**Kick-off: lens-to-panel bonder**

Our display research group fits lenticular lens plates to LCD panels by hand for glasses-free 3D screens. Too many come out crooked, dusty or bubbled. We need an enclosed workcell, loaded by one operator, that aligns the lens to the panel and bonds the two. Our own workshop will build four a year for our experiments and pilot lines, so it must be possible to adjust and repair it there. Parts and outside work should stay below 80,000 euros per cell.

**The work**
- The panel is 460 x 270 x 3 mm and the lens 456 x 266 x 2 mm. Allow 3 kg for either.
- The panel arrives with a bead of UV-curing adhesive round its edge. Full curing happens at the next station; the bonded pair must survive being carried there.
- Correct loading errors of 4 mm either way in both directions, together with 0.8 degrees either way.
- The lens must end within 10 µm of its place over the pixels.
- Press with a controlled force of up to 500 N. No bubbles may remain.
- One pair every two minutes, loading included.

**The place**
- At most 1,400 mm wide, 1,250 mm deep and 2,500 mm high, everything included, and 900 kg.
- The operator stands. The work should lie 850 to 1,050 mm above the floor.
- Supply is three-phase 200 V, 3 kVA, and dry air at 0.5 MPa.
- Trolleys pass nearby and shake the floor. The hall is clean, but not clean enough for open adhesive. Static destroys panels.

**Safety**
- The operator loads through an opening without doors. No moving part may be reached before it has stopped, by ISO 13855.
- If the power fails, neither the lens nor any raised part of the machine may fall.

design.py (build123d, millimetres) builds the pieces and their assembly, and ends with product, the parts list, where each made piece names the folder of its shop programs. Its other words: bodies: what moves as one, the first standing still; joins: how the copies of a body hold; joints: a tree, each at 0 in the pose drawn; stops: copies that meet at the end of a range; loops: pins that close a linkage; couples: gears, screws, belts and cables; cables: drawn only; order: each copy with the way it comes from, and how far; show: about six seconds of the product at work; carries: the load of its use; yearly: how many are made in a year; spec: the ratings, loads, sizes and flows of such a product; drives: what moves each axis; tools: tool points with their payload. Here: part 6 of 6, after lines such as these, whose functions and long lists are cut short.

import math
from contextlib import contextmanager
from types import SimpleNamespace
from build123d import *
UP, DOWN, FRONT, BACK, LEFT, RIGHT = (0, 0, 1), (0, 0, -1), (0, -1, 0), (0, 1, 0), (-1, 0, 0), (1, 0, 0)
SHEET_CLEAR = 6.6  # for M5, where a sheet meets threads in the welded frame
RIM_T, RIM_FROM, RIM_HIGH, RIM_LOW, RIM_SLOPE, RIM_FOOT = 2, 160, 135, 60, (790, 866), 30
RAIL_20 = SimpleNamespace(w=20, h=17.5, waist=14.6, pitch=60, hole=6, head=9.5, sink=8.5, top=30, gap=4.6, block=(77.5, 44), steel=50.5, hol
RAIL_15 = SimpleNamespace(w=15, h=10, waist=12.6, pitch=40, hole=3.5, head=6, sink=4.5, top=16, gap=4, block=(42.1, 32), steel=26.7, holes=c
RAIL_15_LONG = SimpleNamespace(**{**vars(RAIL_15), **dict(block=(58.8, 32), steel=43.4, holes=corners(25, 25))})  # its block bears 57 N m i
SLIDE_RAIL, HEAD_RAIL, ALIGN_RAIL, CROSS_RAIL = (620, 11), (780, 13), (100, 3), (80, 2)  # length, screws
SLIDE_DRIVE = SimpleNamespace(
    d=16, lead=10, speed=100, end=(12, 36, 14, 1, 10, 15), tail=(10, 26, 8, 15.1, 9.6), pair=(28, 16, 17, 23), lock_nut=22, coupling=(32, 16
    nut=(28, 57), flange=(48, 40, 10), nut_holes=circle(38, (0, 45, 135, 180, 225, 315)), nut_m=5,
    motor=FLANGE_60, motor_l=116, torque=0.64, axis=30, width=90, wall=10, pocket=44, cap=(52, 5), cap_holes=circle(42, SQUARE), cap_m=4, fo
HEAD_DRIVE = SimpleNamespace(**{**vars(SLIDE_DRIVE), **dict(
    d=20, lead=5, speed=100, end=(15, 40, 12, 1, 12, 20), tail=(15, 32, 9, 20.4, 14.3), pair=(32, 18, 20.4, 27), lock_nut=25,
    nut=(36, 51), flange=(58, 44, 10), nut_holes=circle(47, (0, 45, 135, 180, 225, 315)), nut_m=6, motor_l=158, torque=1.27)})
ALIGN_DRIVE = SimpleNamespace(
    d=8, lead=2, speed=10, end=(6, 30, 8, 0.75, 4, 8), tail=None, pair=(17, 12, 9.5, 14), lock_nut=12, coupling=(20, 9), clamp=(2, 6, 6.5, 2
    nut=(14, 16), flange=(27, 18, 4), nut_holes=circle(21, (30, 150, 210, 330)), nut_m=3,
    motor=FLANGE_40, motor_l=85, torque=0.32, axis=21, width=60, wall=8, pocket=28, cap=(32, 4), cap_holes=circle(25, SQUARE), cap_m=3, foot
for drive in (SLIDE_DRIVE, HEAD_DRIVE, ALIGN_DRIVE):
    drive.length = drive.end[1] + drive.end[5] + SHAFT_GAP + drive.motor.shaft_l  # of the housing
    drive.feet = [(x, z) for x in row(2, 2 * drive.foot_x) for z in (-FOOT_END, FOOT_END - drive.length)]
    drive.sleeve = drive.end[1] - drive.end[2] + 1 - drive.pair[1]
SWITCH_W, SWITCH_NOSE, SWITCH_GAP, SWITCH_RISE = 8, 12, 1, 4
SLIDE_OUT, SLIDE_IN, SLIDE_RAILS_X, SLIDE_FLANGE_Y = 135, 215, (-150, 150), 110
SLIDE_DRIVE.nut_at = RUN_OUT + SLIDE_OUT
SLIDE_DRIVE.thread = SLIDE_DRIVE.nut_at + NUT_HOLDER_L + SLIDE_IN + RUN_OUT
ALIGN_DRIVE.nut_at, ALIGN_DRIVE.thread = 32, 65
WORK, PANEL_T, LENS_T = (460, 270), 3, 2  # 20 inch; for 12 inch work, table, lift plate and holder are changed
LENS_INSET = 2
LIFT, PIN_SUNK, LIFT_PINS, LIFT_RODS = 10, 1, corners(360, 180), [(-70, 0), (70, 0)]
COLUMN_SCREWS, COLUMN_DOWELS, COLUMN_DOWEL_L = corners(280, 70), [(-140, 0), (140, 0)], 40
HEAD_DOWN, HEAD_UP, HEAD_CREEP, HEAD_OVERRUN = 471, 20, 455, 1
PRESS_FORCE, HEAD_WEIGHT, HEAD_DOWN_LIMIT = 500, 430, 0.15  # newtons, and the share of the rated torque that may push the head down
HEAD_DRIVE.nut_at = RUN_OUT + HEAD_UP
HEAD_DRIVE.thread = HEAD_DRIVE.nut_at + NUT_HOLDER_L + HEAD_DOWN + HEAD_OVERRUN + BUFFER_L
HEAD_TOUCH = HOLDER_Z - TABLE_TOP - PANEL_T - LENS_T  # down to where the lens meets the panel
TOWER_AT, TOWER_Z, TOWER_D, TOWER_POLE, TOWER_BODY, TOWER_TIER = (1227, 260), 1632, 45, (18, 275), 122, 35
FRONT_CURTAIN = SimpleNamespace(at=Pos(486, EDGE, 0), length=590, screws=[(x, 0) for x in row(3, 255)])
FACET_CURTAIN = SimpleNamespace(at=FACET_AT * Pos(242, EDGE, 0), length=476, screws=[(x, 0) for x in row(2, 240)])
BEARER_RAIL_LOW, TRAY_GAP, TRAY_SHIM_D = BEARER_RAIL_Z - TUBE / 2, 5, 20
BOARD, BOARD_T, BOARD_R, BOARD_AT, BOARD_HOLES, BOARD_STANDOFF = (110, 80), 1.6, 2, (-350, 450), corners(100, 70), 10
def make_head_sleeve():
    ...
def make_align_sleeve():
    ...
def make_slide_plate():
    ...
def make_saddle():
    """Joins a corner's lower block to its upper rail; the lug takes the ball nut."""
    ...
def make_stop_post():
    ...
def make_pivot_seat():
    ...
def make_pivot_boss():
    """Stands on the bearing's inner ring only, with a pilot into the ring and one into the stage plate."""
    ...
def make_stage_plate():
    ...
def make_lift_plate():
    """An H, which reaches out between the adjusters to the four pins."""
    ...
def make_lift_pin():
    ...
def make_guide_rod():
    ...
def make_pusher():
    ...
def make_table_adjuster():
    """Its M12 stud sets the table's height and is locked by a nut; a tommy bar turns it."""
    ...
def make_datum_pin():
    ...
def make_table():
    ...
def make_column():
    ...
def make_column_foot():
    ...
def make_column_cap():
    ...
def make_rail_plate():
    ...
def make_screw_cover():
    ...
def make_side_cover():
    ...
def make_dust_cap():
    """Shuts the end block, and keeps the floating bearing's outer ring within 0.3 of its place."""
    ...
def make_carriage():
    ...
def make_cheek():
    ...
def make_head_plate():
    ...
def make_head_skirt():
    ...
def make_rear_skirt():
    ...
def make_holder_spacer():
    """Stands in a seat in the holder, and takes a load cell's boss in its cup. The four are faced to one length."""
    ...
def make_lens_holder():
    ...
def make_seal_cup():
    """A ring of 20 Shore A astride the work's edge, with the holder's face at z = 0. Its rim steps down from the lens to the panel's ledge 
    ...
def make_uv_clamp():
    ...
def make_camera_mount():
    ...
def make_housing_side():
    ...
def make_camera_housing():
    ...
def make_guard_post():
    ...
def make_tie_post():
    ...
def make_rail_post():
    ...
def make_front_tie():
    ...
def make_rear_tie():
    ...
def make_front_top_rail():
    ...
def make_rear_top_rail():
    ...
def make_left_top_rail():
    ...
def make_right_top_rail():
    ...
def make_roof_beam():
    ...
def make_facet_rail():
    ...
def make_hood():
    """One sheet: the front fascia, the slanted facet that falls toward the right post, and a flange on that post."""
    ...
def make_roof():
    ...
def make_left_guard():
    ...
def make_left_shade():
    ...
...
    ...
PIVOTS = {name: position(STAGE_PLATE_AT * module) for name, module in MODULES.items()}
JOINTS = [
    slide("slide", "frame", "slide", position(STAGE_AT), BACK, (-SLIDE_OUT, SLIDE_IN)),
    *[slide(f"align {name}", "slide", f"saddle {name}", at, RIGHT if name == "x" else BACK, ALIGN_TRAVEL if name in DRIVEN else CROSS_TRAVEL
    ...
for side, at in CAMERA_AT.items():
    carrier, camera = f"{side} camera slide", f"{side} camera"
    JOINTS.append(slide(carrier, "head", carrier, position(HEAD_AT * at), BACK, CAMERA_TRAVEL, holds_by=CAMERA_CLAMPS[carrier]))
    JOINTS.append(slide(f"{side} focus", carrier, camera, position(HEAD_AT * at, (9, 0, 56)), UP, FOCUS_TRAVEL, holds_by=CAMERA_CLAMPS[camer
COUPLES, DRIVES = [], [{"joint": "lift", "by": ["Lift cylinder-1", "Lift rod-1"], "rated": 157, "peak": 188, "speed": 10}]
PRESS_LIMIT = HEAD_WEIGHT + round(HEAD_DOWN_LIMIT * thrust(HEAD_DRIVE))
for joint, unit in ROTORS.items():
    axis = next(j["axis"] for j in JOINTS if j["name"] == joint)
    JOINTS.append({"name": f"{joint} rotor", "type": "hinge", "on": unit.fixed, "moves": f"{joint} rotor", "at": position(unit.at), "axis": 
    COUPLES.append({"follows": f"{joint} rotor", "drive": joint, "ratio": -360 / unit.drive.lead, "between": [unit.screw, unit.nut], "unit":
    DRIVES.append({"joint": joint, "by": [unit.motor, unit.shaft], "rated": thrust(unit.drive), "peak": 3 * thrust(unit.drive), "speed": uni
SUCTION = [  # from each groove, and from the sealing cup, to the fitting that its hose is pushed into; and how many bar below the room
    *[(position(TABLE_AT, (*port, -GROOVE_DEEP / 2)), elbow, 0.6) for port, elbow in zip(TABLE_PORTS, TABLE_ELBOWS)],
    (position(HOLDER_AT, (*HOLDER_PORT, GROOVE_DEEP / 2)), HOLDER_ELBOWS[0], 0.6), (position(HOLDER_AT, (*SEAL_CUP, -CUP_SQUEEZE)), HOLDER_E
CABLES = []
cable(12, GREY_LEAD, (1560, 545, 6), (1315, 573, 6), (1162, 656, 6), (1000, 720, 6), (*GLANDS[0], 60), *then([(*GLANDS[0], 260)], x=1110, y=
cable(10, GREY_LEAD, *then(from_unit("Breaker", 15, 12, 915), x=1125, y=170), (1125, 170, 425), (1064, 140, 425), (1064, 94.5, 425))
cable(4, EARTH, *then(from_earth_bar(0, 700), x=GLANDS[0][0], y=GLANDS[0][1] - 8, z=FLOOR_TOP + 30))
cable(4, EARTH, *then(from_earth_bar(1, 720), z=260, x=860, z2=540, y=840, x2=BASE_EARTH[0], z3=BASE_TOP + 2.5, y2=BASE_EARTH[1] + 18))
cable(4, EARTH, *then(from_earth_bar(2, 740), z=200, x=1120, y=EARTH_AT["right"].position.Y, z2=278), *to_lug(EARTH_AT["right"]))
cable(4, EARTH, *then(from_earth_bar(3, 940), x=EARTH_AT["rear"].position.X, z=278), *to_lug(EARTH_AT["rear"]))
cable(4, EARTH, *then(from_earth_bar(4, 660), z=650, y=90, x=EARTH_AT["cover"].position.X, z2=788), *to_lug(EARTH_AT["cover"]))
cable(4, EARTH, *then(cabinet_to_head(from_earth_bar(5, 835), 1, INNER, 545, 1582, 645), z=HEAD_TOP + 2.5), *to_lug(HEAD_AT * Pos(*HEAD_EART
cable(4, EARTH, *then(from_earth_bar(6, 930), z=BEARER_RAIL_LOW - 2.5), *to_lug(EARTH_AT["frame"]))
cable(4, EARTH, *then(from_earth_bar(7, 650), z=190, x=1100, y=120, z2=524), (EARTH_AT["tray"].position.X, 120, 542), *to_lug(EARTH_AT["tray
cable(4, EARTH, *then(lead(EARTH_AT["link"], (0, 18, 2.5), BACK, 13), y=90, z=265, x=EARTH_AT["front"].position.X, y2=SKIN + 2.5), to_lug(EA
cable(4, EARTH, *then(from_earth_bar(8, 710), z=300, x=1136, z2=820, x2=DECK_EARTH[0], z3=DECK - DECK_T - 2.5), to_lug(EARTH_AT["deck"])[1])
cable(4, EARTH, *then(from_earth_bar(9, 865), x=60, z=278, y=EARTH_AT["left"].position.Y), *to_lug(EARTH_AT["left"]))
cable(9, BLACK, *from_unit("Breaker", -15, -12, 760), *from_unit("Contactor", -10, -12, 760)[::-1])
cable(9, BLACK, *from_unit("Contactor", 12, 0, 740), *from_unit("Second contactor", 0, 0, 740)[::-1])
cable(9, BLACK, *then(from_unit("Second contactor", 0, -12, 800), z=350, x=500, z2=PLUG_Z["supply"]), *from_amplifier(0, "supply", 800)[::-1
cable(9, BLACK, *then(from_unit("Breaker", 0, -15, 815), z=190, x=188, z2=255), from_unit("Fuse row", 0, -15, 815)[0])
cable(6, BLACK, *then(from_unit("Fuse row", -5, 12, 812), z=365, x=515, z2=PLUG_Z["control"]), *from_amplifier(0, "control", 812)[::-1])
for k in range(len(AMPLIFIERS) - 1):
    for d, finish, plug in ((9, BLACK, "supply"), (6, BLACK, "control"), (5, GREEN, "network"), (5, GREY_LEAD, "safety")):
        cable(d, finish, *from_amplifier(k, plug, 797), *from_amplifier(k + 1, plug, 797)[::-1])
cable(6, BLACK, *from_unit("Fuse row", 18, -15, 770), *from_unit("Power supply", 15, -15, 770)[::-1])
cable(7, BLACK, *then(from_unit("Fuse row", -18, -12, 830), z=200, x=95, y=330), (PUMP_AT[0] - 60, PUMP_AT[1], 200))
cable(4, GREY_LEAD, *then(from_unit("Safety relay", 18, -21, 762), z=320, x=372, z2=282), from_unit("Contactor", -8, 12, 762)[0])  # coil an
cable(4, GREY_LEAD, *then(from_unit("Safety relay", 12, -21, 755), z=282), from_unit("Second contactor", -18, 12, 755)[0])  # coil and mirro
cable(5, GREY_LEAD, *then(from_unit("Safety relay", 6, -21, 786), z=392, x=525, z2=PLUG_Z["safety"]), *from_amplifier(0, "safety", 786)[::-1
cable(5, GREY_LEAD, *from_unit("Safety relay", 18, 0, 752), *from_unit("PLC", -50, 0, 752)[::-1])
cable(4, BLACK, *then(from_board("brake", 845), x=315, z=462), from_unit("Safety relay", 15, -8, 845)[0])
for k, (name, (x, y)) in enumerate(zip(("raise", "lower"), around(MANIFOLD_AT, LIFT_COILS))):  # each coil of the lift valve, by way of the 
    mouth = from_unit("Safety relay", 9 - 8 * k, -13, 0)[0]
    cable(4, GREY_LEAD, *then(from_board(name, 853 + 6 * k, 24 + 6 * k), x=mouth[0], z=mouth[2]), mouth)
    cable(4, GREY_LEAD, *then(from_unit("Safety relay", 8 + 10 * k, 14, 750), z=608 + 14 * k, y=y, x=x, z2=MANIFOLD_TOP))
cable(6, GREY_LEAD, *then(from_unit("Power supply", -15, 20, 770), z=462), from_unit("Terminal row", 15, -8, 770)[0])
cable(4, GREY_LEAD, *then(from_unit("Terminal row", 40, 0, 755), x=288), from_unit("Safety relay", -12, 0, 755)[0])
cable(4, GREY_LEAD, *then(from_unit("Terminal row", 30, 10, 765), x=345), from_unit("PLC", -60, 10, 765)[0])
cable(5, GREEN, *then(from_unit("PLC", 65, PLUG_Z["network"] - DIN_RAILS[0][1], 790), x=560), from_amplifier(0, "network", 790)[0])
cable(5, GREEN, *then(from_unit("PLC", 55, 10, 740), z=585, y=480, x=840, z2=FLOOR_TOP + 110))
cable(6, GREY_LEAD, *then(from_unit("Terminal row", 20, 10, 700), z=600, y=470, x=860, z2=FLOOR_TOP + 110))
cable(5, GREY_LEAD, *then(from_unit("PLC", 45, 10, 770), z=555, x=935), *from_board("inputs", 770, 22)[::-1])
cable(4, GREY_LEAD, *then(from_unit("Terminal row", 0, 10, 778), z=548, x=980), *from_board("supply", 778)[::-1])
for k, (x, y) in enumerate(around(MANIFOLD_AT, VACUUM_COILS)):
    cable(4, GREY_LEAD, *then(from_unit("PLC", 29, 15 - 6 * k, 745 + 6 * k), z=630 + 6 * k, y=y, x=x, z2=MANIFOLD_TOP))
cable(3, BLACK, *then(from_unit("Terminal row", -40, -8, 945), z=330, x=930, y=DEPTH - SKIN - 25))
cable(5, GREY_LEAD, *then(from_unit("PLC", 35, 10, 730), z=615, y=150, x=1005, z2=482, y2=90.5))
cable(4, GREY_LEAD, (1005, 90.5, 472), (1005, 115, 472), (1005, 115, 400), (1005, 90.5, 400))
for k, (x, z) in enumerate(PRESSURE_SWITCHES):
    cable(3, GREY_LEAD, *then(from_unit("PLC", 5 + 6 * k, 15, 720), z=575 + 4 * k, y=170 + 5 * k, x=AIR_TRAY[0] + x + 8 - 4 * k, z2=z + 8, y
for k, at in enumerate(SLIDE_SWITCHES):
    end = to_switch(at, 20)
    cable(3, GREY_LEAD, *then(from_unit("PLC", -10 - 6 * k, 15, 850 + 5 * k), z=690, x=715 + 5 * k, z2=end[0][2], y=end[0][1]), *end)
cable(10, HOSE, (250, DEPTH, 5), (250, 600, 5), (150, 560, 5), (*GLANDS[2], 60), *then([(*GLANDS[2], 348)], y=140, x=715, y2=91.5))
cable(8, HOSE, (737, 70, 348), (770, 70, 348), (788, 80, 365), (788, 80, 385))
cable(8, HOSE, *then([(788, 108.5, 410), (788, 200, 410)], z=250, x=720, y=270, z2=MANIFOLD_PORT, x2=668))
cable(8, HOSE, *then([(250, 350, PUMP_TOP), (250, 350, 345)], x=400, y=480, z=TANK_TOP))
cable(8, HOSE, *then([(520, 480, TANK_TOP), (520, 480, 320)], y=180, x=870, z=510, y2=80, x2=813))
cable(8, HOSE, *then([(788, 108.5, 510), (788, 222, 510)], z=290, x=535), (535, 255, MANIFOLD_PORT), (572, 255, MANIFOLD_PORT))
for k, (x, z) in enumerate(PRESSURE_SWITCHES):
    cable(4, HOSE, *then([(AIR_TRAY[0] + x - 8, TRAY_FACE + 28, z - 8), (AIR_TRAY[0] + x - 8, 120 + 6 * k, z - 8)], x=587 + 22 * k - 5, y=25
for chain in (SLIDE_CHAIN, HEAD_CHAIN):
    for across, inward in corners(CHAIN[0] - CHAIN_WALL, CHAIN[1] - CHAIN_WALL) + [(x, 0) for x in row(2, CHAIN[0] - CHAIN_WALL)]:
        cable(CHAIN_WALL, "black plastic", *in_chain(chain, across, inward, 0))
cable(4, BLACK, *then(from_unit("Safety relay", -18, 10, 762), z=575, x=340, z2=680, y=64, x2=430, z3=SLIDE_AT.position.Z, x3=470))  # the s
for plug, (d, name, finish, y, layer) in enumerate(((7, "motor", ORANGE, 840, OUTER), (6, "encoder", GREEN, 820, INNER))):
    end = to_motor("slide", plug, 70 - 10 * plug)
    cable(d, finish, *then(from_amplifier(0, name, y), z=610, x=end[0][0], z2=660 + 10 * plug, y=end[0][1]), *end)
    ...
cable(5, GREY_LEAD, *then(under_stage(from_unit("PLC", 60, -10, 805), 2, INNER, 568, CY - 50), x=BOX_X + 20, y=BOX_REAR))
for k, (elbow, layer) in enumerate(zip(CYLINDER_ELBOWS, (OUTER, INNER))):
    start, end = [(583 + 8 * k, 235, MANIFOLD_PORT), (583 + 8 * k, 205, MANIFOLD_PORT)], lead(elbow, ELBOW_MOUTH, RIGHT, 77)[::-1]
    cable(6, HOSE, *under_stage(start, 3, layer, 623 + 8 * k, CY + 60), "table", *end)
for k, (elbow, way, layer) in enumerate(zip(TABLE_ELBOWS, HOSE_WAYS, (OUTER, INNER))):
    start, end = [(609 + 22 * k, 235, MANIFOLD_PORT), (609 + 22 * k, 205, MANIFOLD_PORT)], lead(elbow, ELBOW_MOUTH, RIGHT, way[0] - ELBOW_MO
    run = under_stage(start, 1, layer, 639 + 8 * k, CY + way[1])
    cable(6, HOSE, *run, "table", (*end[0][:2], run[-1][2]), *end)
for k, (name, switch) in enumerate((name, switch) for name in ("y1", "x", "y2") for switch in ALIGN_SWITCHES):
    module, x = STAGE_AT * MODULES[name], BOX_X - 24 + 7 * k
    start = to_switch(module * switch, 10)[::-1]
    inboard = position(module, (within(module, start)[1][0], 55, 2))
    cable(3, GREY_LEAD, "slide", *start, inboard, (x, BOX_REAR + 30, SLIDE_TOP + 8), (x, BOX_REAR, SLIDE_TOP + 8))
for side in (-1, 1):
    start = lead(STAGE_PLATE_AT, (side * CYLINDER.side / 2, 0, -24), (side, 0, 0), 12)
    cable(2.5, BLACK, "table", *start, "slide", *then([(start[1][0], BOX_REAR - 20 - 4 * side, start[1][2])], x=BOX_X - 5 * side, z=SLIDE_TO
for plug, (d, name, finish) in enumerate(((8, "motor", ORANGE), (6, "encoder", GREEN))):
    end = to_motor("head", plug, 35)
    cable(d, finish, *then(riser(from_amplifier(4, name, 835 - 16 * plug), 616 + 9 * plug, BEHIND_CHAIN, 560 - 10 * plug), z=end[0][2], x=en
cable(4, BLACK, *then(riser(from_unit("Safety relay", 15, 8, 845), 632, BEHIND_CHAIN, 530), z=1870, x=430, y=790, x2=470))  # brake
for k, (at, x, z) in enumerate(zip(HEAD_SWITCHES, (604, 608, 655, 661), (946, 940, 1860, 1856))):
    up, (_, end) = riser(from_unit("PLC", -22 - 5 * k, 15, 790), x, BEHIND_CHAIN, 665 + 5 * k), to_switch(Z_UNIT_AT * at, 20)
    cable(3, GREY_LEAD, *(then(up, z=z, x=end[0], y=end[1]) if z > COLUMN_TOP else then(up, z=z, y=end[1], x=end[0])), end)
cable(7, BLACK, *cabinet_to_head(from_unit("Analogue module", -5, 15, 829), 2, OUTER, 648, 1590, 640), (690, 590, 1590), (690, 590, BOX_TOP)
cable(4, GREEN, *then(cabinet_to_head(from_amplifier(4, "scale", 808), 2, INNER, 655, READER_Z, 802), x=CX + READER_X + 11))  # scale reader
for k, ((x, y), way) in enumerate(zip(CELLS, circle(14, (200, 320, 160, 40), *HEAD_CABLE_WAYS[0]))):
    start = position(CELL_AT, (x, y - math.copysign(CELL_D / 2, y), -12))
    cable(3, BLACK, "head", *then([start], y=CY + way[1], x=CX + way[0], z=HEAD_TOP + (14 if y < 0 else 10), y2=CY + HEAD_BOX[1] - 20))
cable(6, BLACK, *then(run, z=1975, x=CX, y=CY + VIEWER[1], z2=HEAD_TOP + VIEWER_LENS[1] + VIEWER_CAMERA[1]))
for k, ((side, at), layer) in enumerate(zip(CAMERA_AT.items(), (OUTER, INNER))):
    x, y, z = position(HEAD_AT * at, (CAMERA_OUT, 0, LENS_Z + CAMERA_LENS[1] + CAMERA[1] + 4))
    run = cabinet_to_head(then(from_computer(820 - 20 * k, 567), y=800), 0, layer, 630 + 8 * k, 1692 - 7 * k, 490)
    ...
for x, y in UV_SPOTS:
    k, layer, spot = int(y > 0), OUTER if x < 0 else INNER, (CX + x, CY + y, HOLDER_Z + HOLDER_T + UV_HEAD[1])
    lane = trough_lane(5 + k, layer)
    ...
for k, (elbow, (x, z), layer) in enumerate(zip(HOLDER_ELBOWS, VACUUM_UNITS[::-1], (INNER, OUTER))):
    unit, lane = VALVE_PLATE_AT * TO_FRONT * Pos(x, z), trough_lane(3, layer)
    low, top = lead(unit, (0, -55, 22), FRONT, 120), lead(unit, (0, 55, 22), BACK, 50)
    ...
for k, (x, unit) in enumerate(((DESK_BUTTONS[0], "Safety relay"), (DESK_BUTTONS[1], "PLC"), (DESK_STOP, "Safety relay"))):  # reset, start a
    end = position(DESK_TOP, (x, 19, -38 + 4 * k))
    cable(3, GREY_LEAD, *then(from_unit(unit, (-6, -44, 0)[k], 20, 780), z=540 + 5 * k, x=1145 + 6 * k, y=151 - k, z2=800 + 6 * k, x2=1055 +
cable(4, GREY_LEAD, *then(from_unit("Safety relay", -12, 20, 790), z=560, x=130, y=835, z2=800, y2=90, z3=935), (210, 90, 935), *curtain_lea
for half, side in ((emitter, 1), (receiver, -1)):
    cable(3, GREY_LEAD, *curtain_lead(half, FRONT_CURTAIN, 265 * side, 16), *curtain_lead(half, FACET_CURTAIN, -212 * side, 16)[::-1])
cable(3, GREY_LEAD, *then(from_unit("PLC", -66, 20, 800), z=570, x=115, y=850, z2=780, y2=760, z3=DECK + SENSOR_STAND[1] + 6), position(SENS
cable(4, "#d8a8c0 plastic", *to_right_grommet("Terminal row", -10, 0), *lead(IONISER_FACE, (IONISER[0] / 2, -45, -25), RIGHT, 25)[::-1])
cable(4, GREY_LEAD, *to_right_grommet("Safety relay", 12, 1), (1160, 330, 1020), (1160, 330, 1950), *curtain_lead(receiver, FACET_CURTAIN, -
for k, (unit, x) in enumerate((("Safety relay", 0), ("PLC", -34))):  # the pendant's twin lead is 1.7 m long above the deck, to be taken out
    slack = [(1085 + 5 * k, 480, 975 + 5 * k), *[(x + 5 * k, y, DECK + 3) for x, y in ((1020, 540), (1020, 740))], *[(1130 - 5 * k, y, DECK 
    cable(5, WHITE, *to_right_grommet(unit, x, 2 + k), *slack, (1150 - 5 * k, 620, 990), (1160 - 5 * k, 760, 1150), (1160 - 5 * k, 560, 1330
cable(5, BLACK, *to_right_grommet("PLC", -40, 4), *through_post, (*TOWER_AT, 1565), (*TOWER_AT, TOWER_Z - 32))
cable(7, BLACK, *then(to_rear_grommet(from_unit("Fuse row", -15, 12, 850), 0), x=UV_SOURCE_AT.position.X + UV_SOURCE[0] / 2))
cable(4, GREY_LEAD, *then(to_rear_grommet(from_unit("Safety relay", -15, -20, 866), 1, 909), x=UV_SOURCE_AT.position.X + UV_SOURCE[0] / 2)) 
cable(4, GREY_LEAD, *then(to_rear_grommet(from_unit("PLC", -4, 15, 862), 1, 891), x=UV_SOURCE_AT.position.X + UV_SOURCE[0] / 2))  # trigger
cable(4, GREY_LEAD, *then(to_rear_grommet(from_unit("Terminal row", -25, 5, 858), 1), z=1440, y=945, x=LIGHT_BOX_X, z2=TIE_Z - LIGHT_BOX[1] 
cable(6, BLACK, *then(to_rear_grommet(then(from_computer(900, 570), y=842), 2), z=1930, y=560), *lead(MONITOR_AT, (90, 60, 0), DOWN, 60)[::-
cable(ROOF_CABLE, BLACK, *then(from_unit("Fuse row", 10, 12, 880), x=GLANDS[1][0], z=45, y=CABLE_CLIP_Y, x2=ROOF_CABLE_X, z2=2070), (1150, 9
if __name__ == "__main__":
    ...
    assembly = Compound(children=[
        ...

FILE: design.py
        *copies("Head sleeve", make_head_sleeve()),  # Head sleeve
        *copies("Align sleeve", make_align_sleeve()),  # Align sleeve
        *copies("Slide plate", make_slide_plate()),  # Slide plate
        *copies("Saddle", make_saddle()),  # Saddle
        *copies("Stop post", make_stop_post()),  # Stop post
        *copies("Pivot seat", make_pivot_seat()),  # Pivot seat
        *copies("Pivot boss", make_pivot_boss()),  # Pivot boss
        *copies("Stage plate", make_stage_plate()),  # Stage plate
        *copies("Lift plate", make_lift_plate()),  # Lift plate
        *copies("Lift pin", make_lift_pin()),  # Lift pin
        *copies("Guide rod", make_guide_rod()),  # Guide rod
        *copies("Pusher", make_pusher()),  # Pusher
        *copies("Table adjuster", make_table_adjuster()),  # Table adjuster
        *copies("Datum pin", make_datum_pin()),  # Datum pin
        *copies("Table", make_table()),  # Table
        *copies("Column", make_column()),  # Column
        *copies("Column foot", make_column_foot()),  # Column foot
        *copies("Column cap", make_column_cap()),  # Column cap
        *copies("Rail plate", make_rail_plate()),  # Rail plate
        *copies("Screw cover", make_screw_cover()),  # Screw cover
        *copies("Side cover", make_side_cover()),  # Side cover
        *copies("Dust cap", make_dust_cap()),  # Dust cap
        *copies("Carriage", make_carriage()),  # Carriage
        *copies("Cheek", make_cheek()),  # Cheek
        *copies("Head plate", make_head_plate()),  # Head plate
        *copies("Head skirt", make_head_skirt()),  # Head skirt
        *copies("Rear skirt", make_rear_skirt()),  # Rear skirt
        *copies("Holder spacer", make_holder_spacer()),  # Holder spacer
        *copies("Lens holder", make_lens_holder()),  # Lens holder
        *copies("UV clamp", make_uv_clamp()),  # UV clamp
        *copies("Camera mount", make_camera_mount()),  # Camera mount
        *copies("Housing side", make_housing_side()),  # Housing side
        *copies("Camera housing", make_camera_housing()),  # Camera housing
        *copies("Guard post", make_guard_post()),  # Guard post
        *copies("Tie post", make_tie_post()),  # Tie post
        *copies("Rail post", make_rail_post()),  # Rail post
        *copies("Front tie", make_front_tie()),  # Front tie
        *copies("Rear tie", make_rear_tie()),  # Rear tie
        *copies("Front top rail", make_front_top_rail()),  # Front top rail
        *copies("Rear top rail", make_rear_top_rail()),  # Rear top rail
        *copies("Left top rail", make_left_top_rail()),  # Left top rail
        *copies("Right top rail", make_right_top_rail()),  # Right top rail
        *copies("Roof beam", make_roof_beam()),  # Roof beam
        *copies("Facet rail", make_facet_rail()),  # Facet rail
        *copies("Hood", make_hood()),  # Hood
        *copies("Roof", make_roof()),  # Roof
        *copies("Left guard", make_left_guard()),  # Left guard
        *copies("Left shade", make_left_shade()),  # Left shade
        *copies("Rear guard", make_rear_guard()),  # Rear guard
        *copies("Right guard", make_right_guard()),  # Right guard
        *copies("Corner guard", make_corner_guard()),  # Corner guard
        *copies("Front guard", make_front_guard()),  # Front guard
        *copies("Tower bracket", make_tower_bracket()),  # Tower bracket
        *copies("Monitor hanger", make_monitor_hanger()),  # Monitor hanger
        *copies("Pendant holder", make_pendant_holder()),  # Pendant holder
        *copies("Cable trough", make_cable_trough()),  # Cable trough
        *copies("Valve plate", make_valve_plate()),  # Valve plate
        *copies("Operator box", make_operator_box()),  # Operator box
        *copies("Stop guard", make_stop_guard()),  # Stop guard
        *copies("Ioniser leg", make_ioniser_leg()),  # Ioniser leg
        *copies("Sensor stand", make_sensor_stand()),  # Sensor stand
        *copies("Thin nut M20", make_nut(20, 30, 10)),  # Thin nut M20
        *copies("Thin nut M12", make_nut(12, 18, 6)),  # Thin nut M12
        *copies("Lock nut M10", make_nylon_nut(10, 16, 8.4, 3)),  # Lock nut M10
        *copies("Lock nut M5", make_nylon_nut(5, 8, 4.7, 1.5)),  # Lock nut M5
        *copies("Thin nut M4", make_nut(4, 7, 2.2)),  # Thin nut M4
        *copies("Washer M4", make_ring(4.3, 9, (0, 0.8))),  # Washer M4
        *copies("Dowel 10x40", make_dowel(10, COLUMN_DOWEL_L)),  # Dowel 10x40
        *copies("Dowel 8x20", make_dowel(*SLIDE_DRIVE.dowel)),  # Dowel 8x20
        *copies("Dowel 5x12", make_dowel(*ALIGN_DRIVE.dowel)),  # Dowel 5x12
        *copies("Stud M5x20", make_stud(5, 20)),  # Stud M5x20
        *copies("Stud M5x12", make_stud(5, 12)),  # Stud M5x12
        *copies("Standoff", make_ring(3, 4.2, (0, BOARD_STANDOFF))),  # Standoff
        *copies("Hammer nut", make_hammer_nut()),  # Hammer nut
        *copies("Corner bracket", make_corner_bracket()),  # Corner bracket
        *copies("Pane block", make_pane_block()),  # Pane block
        *copies("Pane screw", make_pane_screw()),  # Pane screw
        *copies("Levelling mount", make_levelling_mount()),  # Levelling mount
        *copies("Isolator", make_isolator()),  # Isolator

        *copies("Slide rail", make_rail(RAIL_20, SLIDE_RAIL)),  # Slide rail
        *copies("Slide block", make_guide_block(RAIL_20)),  # Slide block
        *copies("Head rail", make_rail(RAIL_20, HEAD_RAIL)),  # Head rail
        *copies("Head block", make_guide_block(RAIL_20)),  # Head block
        *copies("Align rail", make_rail(RAIL_15_LONG, ALIGN_RAIL)),  # Align rail
        *copies("Align block", make_guide_block(RAIL_15_LONG)),  # Align block
        *copies("Cross rail", make_rail(RAIL_15, CROSS_RAIL)),  # Cross rail
        *copies("Cross block", make_guide_block(RAIL_15)),  # Cross block
        *copies("Slide ball screw", make_ball_screw(SLIDE_DRIVE)),  # Slide ball screw
        *copies("Slide ball nut", make_ball_nut(SLIDE_DRIVE)),  # Slide ball nut
        *copies("Slide bearing outer", make_pair_outer(SLIDE_DRIVE)),  # Slide bearing outer
        *copies("Slide bearing inner", make_pair_inner(SLIDE_DRIVE)),  # Slide bearing inner
        *copies("Slide lock nut", make_lock_nut(SLIDE_DRIVE)),  # Slide lock nut
        *copies("Slide coupling", make_coupling(SLIDE_DRIVE)),  # Slide coupling
        *copies("Slide motor", make_motor(SLIDE_DRIVE)),  # Slide motor
        *copies("Slide motor shaft", make_motor_shaft(SLIDE_DRIVE)),  # Slide motor shaft
        *copies("Slide tail inner", make_tail_inner(SLIDE_DRIVE)),  # Slide tail inner
        *copies("Slide tail outer", make_tail_outer(SLIDE_DRIVE)),  # Slide tail outer
        *copies("Slide circlip", make_circlip(SLIDE_DRIVE)),  # Slide circlip
        *copies("Head ball screw", make_ball_screw(HEAD_DRIVE)),  # Head ball screw
        *copies("Head ball nut", make_ball_nut(HEAD_DRIVE)),  # Head ball nut
        *copies("Head bearing outer", make_pair_outer(HEAD_DRIVE)),  # Head bearing outer
        *copies("Head bearing inner", make_pair_inner(HEAD_DRIVE)),  # Head bearing inner
        *copies("Head lock nut", make_lock_nut(HEAD_DRIVE)),  # Head lock nut
        *copies("Head coupling", make_coupling(HEAD_DRIVE)),  # Head coupling
        *copies("Head motor", make_motor(HEAD_DRIVE)),  # Head motor
        *copies("Head motor shaft", make_motor_shaft(HEAD_DRIVE)),  # Head motor shaft
        *copies("Head tail inner", make_tail_inner(HEAD_DRIVE)),  # Head tail inner
        *copies("Head tail outer", make_tail_outer(HEAD_DRIVE)),  # Head tail outer
        *copies("Head circlip", make_circlip(HEAD_DRIVE)),  # Head circlip
        *copies("Align ball screw", make_ball_screw(ALIGN_DRIVE)),  # Align ball screw
        *copies("Align ball nut", make_ball_nut(ALIGN_DRIVE)),  # Align ball nut
        *copies("Align bearing outer", make_pair_outer(ALIGN_DRIVE)),  # Align bearing outer
        *copies("Align bearing inner", make_pair_inner(ALIGN_DRIVE)),  # Align bearing inner
        *copies("Align lock nut", make_lock_nut(ALIGN_DRIVE)),  # Align lock nut
        *copies("Align coupling", make_coupling(ALIGN_DRIVE)),  # Align coupling
        *copies("Align motor", make_motor(ALIGN_DRIVE)),  # Align motor
        *copies("Align motor shaft", make_motor_shaft(ALIGN_DRIVE)),  # Align motor shaft
        *copies("Buffer", make_buffer()),  # Buffer
        *copies("Pivot outer ring", make_pivot_outer()),  # Pivot outer ring
        *copies("Pivot inner ring", make_pivot_inner()),  # Pivot inner ring
        *copies("Lift cylinder", make_lift_cylinder()),  # Lift cylinder
        *copies("Lift rod", make_lift_rod()),  # Lift rod
        *copies("Reed switch", make_reed_switch()),  # Reed switch
        *copies("Guide bush", make_guide_bush()),  # Guide bush
        *copies("Elbow", make_elbow()),  # Elbow
        *copies("Throttle elbow", make_throttle_elbow()),  # Throttle elbow
        *copies("Switch spacer", make_ring(3.2, 7, (0, SWITCH_RISE))),  # Switch spacer
        *copies("Seal cup", make_seal_cup()),  # Seal cup
        *copies("Limit switch", make_limit_switch()),  # Limit switch
        *copies("Linear scale", make_linear_scale()),  # Linear scale
        *copies("Scale reader", make_scale_reader()),  # Scale reader
        *copies("Load cell", make_load_cell()),  # Load cell
        *copies("Bridge amplifier", make_junction_box()),  # Bridge amplifier
        *copies("Junction box", make_junction_box()),  # Junction box
        *copies("Slide chain end", make_chain_end()),  # Slide chain end
        *copies("Head chain end", make_chain_end()),  # Head chain end
        *copies("Camera slideway", make_camera_slideway()),  # Camera slideway
        *copies("Camera slider", make_camera_slider()),  # Camera slider
        *copies("Focus stand", make_focus_stand()),  # Focus stand
        *copies("Focus slider", make_focus_slider()),  # Focus slider
        *copies("Camera lens", make_camera_lens()),  # Camera lens
        *copies("Camera", make_camera()),  # Camera
        *copies("Viewing lens", make_viewing_lens()),  # Viewing lens
        *copies("Viewing camera", make_viewing_camera()),  # Viewing camera
        *copies("UV head", make_uv_head()),  # UV head
        *copies("UV source", make_uv_source()),  # UV source
        *copies("Lighting controller", make_lighting_controller()),  # Lighting controller
        *copies("Work sensor", make_work_sensor()),  # Work sensor
        *copies("Vacuum unit", make_vacuum_unit()),  # Vacuum unit
        *copies("Seal unit", make_vacuum_unit()),  # Seal unit
        *copies("Tray shim", make_ring(SHEET_CLEAR, TRAY_SHIM_D, (0, TRAY_GAP))),  # Tray shim
        *copies("Tube plug", make_tube_plug()),  # Tube plug
        *copies("Panel pull", make_panel_pull()),  # Panel pull
        *copies("Fan filter unit", make_fan_filter_unit()),  # Fan filter unit
        *copies("Fan switch", make_fan_switch()),  # Fan switch
        *copies("Tower pole", make_tower_pole()),  # Tower pole
        *copies("Tower nut", make_nut(TOWER_POLE[0], 27, 8)),  # Tower nut
        *copies("Tower body", make_tower_body()),  # Tower body
        *copies("Green tier", make_tower_lamp()),  # Green tier
        *copies("Amber tier", make_tower_lamp()),  # Amber tier
        *copies("Red tier", make_tower_lamp()),  # Red tier
        *copies("Tower cap", make_tower_lamp(8)),  # Tower cap
        *copies("Monitor", make_monitor()),  # Monitor
        *copies("Monitor screen", make_monitor_screen()),  # Monitor screen
        *copies("Pendant", make_pendant()),  # Pendant
        *copies("Pendant stop", make_pendant_stop()),  # Pendant stop
        *copies("Front curtain", make_light_curtain(FRONT_CURTAIN)),  # Front curtain
        *copies("Facet curtain", make_light_curtain(FACET_CURTAIN)),  # Facet curtain
        *copies("Curtain spacer", make_ring(5.3, 12, (0, RIM_T))),  # Curtain spacer
        *copies("Strap post", make_strap_post()),  # Strap post
        *copies("Cable clip", make_cable_clip()),  # Cable clip
        *copies("Ioniser", make_ioniser()),  # Ioniser
        *copies("Ioniser grille", make_ioniser_grille()),  # Ioniser grille
        *copies("Amber lamp", make_button_cap()),  # Amber lamp
        *copies("Amber lamp bezel", make_button_bezel()),  # Amber lamp bezel
        *copies("Amber lamp contacts", make_contact_block()),  # Amber lamp contacts
        *copies("Green button", make_button_cap()),  # Green button
        *copies("Green button bezel", make_button_bezel()),  # Green button bezel
        *copies("Green button contacts", make_contact_block()),  # Green button contacts
        *copies("Blue button", make_button_cap()),  # Blue button
        *copies("Blue button bezel", make_button_bezel()),  # Blue button bezel
        *copies("Blue button contacts", make_contact_block()),  # Blue button contacts
        *copies("Stop button", make_stop_mushroom()),  # Stop button
        *copies("Stop button bezel", make_button_bezel()),  # Stop button bezel
        *copies("Stop button contacts", make_contact_block()),  # Stop button contacts
        *copies("Box spacer", make_box_spacer()),  # Box spacer
        *copies("Main switch", make_main_switch()),  # Main switch
        *copies("Main switch plate", make_main_switch_plate()),  # Main switch plate
        *copies("Main switch knob", make_main_switch_knob()),  # Main switch knob
        *copies("Air regulator", make_regulator()),  # Air regulator
        *copies("Air regulator knob", make_regulator_knob()),  # Air regulator knob
        *copies("Vacuum regulator", make_regulator()),  # Vacuum regulator
        *copies("Vacuum regulator knob", make_regulator_knob()),  # Vacuum regulator knob
        *copies("Pressure switch", make_pressure_switch()),  # Pressure switch
        *copies("Pressure display", make_pressure_display()),  # Pressure display
        *copies("Air valve", make_air_valve()),  # Air valve
        *copies("Air valve handle", make_air_valve_handle()),  # Air valve handle
        *copies("Servo amplifier", make_amplifier()),  # Servo amplifier
        *copies("DIN rail", make_din_rail()),  # DIN rail
        *copies("PLC", make_din_unit("PLC")),  # PLC
        *copies("Analogue module", make_din_unit("Analogue module")),  # Analogue module
        *copies("Safety relay", make_din_unit("Safety relay")),  # Safety relay
        *copies("Terminal row", make_din_unit("Terminal row")),  # Terminal row
        *copies("Breaker", make_din_unit("Breaker")),  # Breaker
        *copies("Contactor", make_din_unit("Contactor")),  # Contactor
        *copies("Second contactor", make_din_unit("Second contactor")),  # Second contactor
        *copies("Fuse row", make_din_unit("Fuse row")),  # Fuse row
        *copies("Power supply", make_din_unit("Power supply")),  # Power supply
        *copies("Earth bar", make_earth_bar()),  # Earth bar
        *copies("Earth lug", make_earth_lug()),  # Earth lug
        *copies("Cable gland", make_gland()),  # Cable gland
        *copies("Gland nut", make_nut(25, 32, 6)),  # Gland nut
        *copies("Grommet 40", make_grommet(40, 32)),  # Grommet 40
        *copies("Grommet 25", make_grommet(25, 19)),  # Grommet 25
        *copies("Cable bush", make_cable_bush()),  # Cable bush
        *copies("Vacuum pump", make_vacuum_pump()),  # Vacuum pump
        *copies("Vacuum tank", make_vacuum_tank()),  # Vacuum tank
        *copies("Valve manifold", make_valve_manifold()),  # Valve manifold
        *copies("Vision computer", make_vision_computer()),  # Vision computer
        *copies("Cabinet fan", make_cabinet_fan()),  # Cabinet fan
        *copies("Display panel", make_glass(PANEL_T)),  # Display panel
        *copies("Lens plate", make_glass(LENS_T, LENS_INSET)),  # Lens plate
        *copies("Black screw M6x10", make_screw(6, 10)),  # Black screw M6x10
        *copies("Button screw M3x8", make_button_screw(3, 8)),  # Button screw M3x8
        *copies("Button screw M3x20", make_button_screw(3, 20)),  # Button screw M3x20
        *copies("Button screw M4x6", make_button_screw(4, 6)),  # Button screw M4x6
        *copies("Button screw M4x8", make_button_screw(4, 8)),  # Button screw M4x8
        *copies("Button screw M4x10", make_button_screw(4, 10)),  # Button screw M4x10
        *copies("Button screw M4x12", make_button_screw(4, 12)),  # Button screw M4x12
        *copies("Button screw M5x8", make_button_screw(5, 8)),  # Button screw M5x8
        *copies("Button screw M5x10", make_button_screw(5, 10)),  # Button screw M5x10
        *copies("Button screw M5x12", make_button_screw(5, 12)),  # Button screw M5x12
        *copies("Button screw M5x16", make_button_screw(5, 16)),  # Button screw M5x16
        *copies("Button screw M5x20", make_button_screw(5, 20)),  # Button screw M5x20
        *copies("Button screw M6x20", make_button_screw(6, 20)),  # Button screw M6x20
        *copies("Button screw M6x25", make_button_screw(6, 25)),  # Button screw M6x25
        *copies("Screw M2x6", make_screw(2, 6)),  # Screw M2x6
        *copies("Screw M3x8", make_screw(3, 8)),  # Screw M3x8
        *copies("Screw M3x10", make_screw(3, 10)),  # Screw M3x10
        *copies("Screw M3x12", make_screw(3, 12)),  # Screw M3x12
        *copies("Screw M3x16", make_screw(3, 16)),  # Screw M3x16
        *copies("Screw M3x20", make_screw(3, 20)),  # Screw M3x20
        *copies("Screw M4x6", make_screw(4, 6)),  # Screw M4x6
        *copies("Screw M4x8", make_screw(4, 8)),  # Screw M4x8
        *copies("Screw M4x10", make_screw(4, 10)),  # Screw M4x10
        *copies("Screw M4x12", make_screw(4, 12)),  # Screw M4x12
        *copies("Screw M4x16", make_screw(4, 16)),  # Screw M4x16
        *copies("Screw M4x20", make_screw(4, 20)),  # Screw M4x20
        *copies("Screw M4x25", make_screw(4, 25)),  # Screw M4x25
        *copies("Screw M4x40", make_screw(4, 40)),  # Screw M4x40
        *copies("Screw M5x10", make_screw(5, 10)),  # Screw M5x10
        *copies("Screw M5x16", make_screw(5, 16)),  # Screw M5x16
        *copies("Screw M5x20", make_screw(5, 20)),  # Screw M5x20
        *copies("Screw M5x50", make_screw(5, 50)),  # Screw M5x50
        *copies("Screw M6x20", make_screw(6, 20)),  # Screw M6x20
        *copies("Screw M6x25", make_screw(6, 25)),  # Screw M6x25
        *copies("Screw M6x35", make_screw(6, 35)),  # Screw M6x35
        *copies("Screw M6x50", make_screw(6, 50)),  # Screw M6x50
        *copies("Screw M6x55", make_screw(6, 55)),  # Screw M6x55
        *copies("Screw M6x60", make_screw(6, 60)),  # Screw M6x60
        *copies("Screw M8x35", make_screw(8, 35)),  # Screw M8x35
        *copies("Screw M10x45", make_screw(10, 45)),  # Screw M10x45
        *copies("Screw M12x40", make_screw(12, 40)),  # Screw M12x40
        *copies("Sunk screw M5x12", make_sunk_screw(5, 12)),  # Sunk screw M5x12
        *copies("Sunk screw M6x16", make_sunk_screw(6, 16)),  # Sunk screw M6x16
        *copies("Sunk screw M8x30", make_sunk_screw(8, 30)),  # Sunk screw M8x30
    ])

product = {
    "name": "Lens-to-panel bonder for glasses-free 3D displays",
    "yearly": 4,
    "pieces": {**{name: {"folder": name.lower().replace(" ", "_"), **entry} for name, entry in MADE.items()}, **BOUGHT},
    "bodies": BODIES,
    "joins": JOINS,
    "joints": JOINTS,
    "stops": [{"joint": "pendant", "at": 0, "between": ["Pendant-1", "Pendant holder-1"]}],
    "loops": [{"between": ["table", f"pivot {name}"], "at": at, "axis": UP} for name, at in PIVOTS.items() if name != "x"],
    "couples": COUPLES,
    "drives": DRIVES,
    "tools": [{"on": "Table-1", "at": position(TABLE_AT), "payload_kg": 3}, {"on": "Lens holder-1", "at": position(HOLDER_AT), "payload_kg": 3}],
    "carries": [{"on": ["Table-1"], "newtons": PRESS_LIMIT}, {"on": ["Lens holder-1"], "newtons": PRESS_LIMIT, "way": UP}],
    "cables": CABLES,
    "order": ORDER[0],
    "show": [
        {"move": {"slide": -SLIDE_OUT, "lift": LIFT, "work": LIFT - PIN_SUNK}, "seconds": 0.8},
        {"move": {"slide": 0, "lift": 0, "work": 0}, "seconds": 0.9},
        {"move": {"head": 20 - HEAD_TOUCH}, "seconds": 1.3},
        {"move": {"align x": 6, "align y1": -5, "align y2": 5}, "seconds": 0.6},
        {"move": {"align x": 0, "align y1": 0, "align y2": 0}, "seconds": 0.6},
        {"move": {"head": -HEAD_TOUCH}, "seconds": 0.4},
        {"light": True, "seconds": 0.4},
        {"move": {"head": 0}, "seconds": 1.2}],
    "spec": {
        "grams": 730000,
        "volts": 200, "watts": 3000,
        "flows": [{"of": "air", "bar": bar, "in": mouth, "out": position(elbow, (2, 0, ELBOW_MOUTH[2])), "bore": 1.2} for mouth, elbow, bar in SUCTION],
        "mates": [["Monitor hanger-1", "VESA 75"]],
        "work": [{"drive": "head", "by": "motor", "out": "head", "travel": HEAD_DOWN + HEAD_UP, "newtons": PRESS_FORCE, "rated": thrust(HEAD_DRIVE)}]},
}
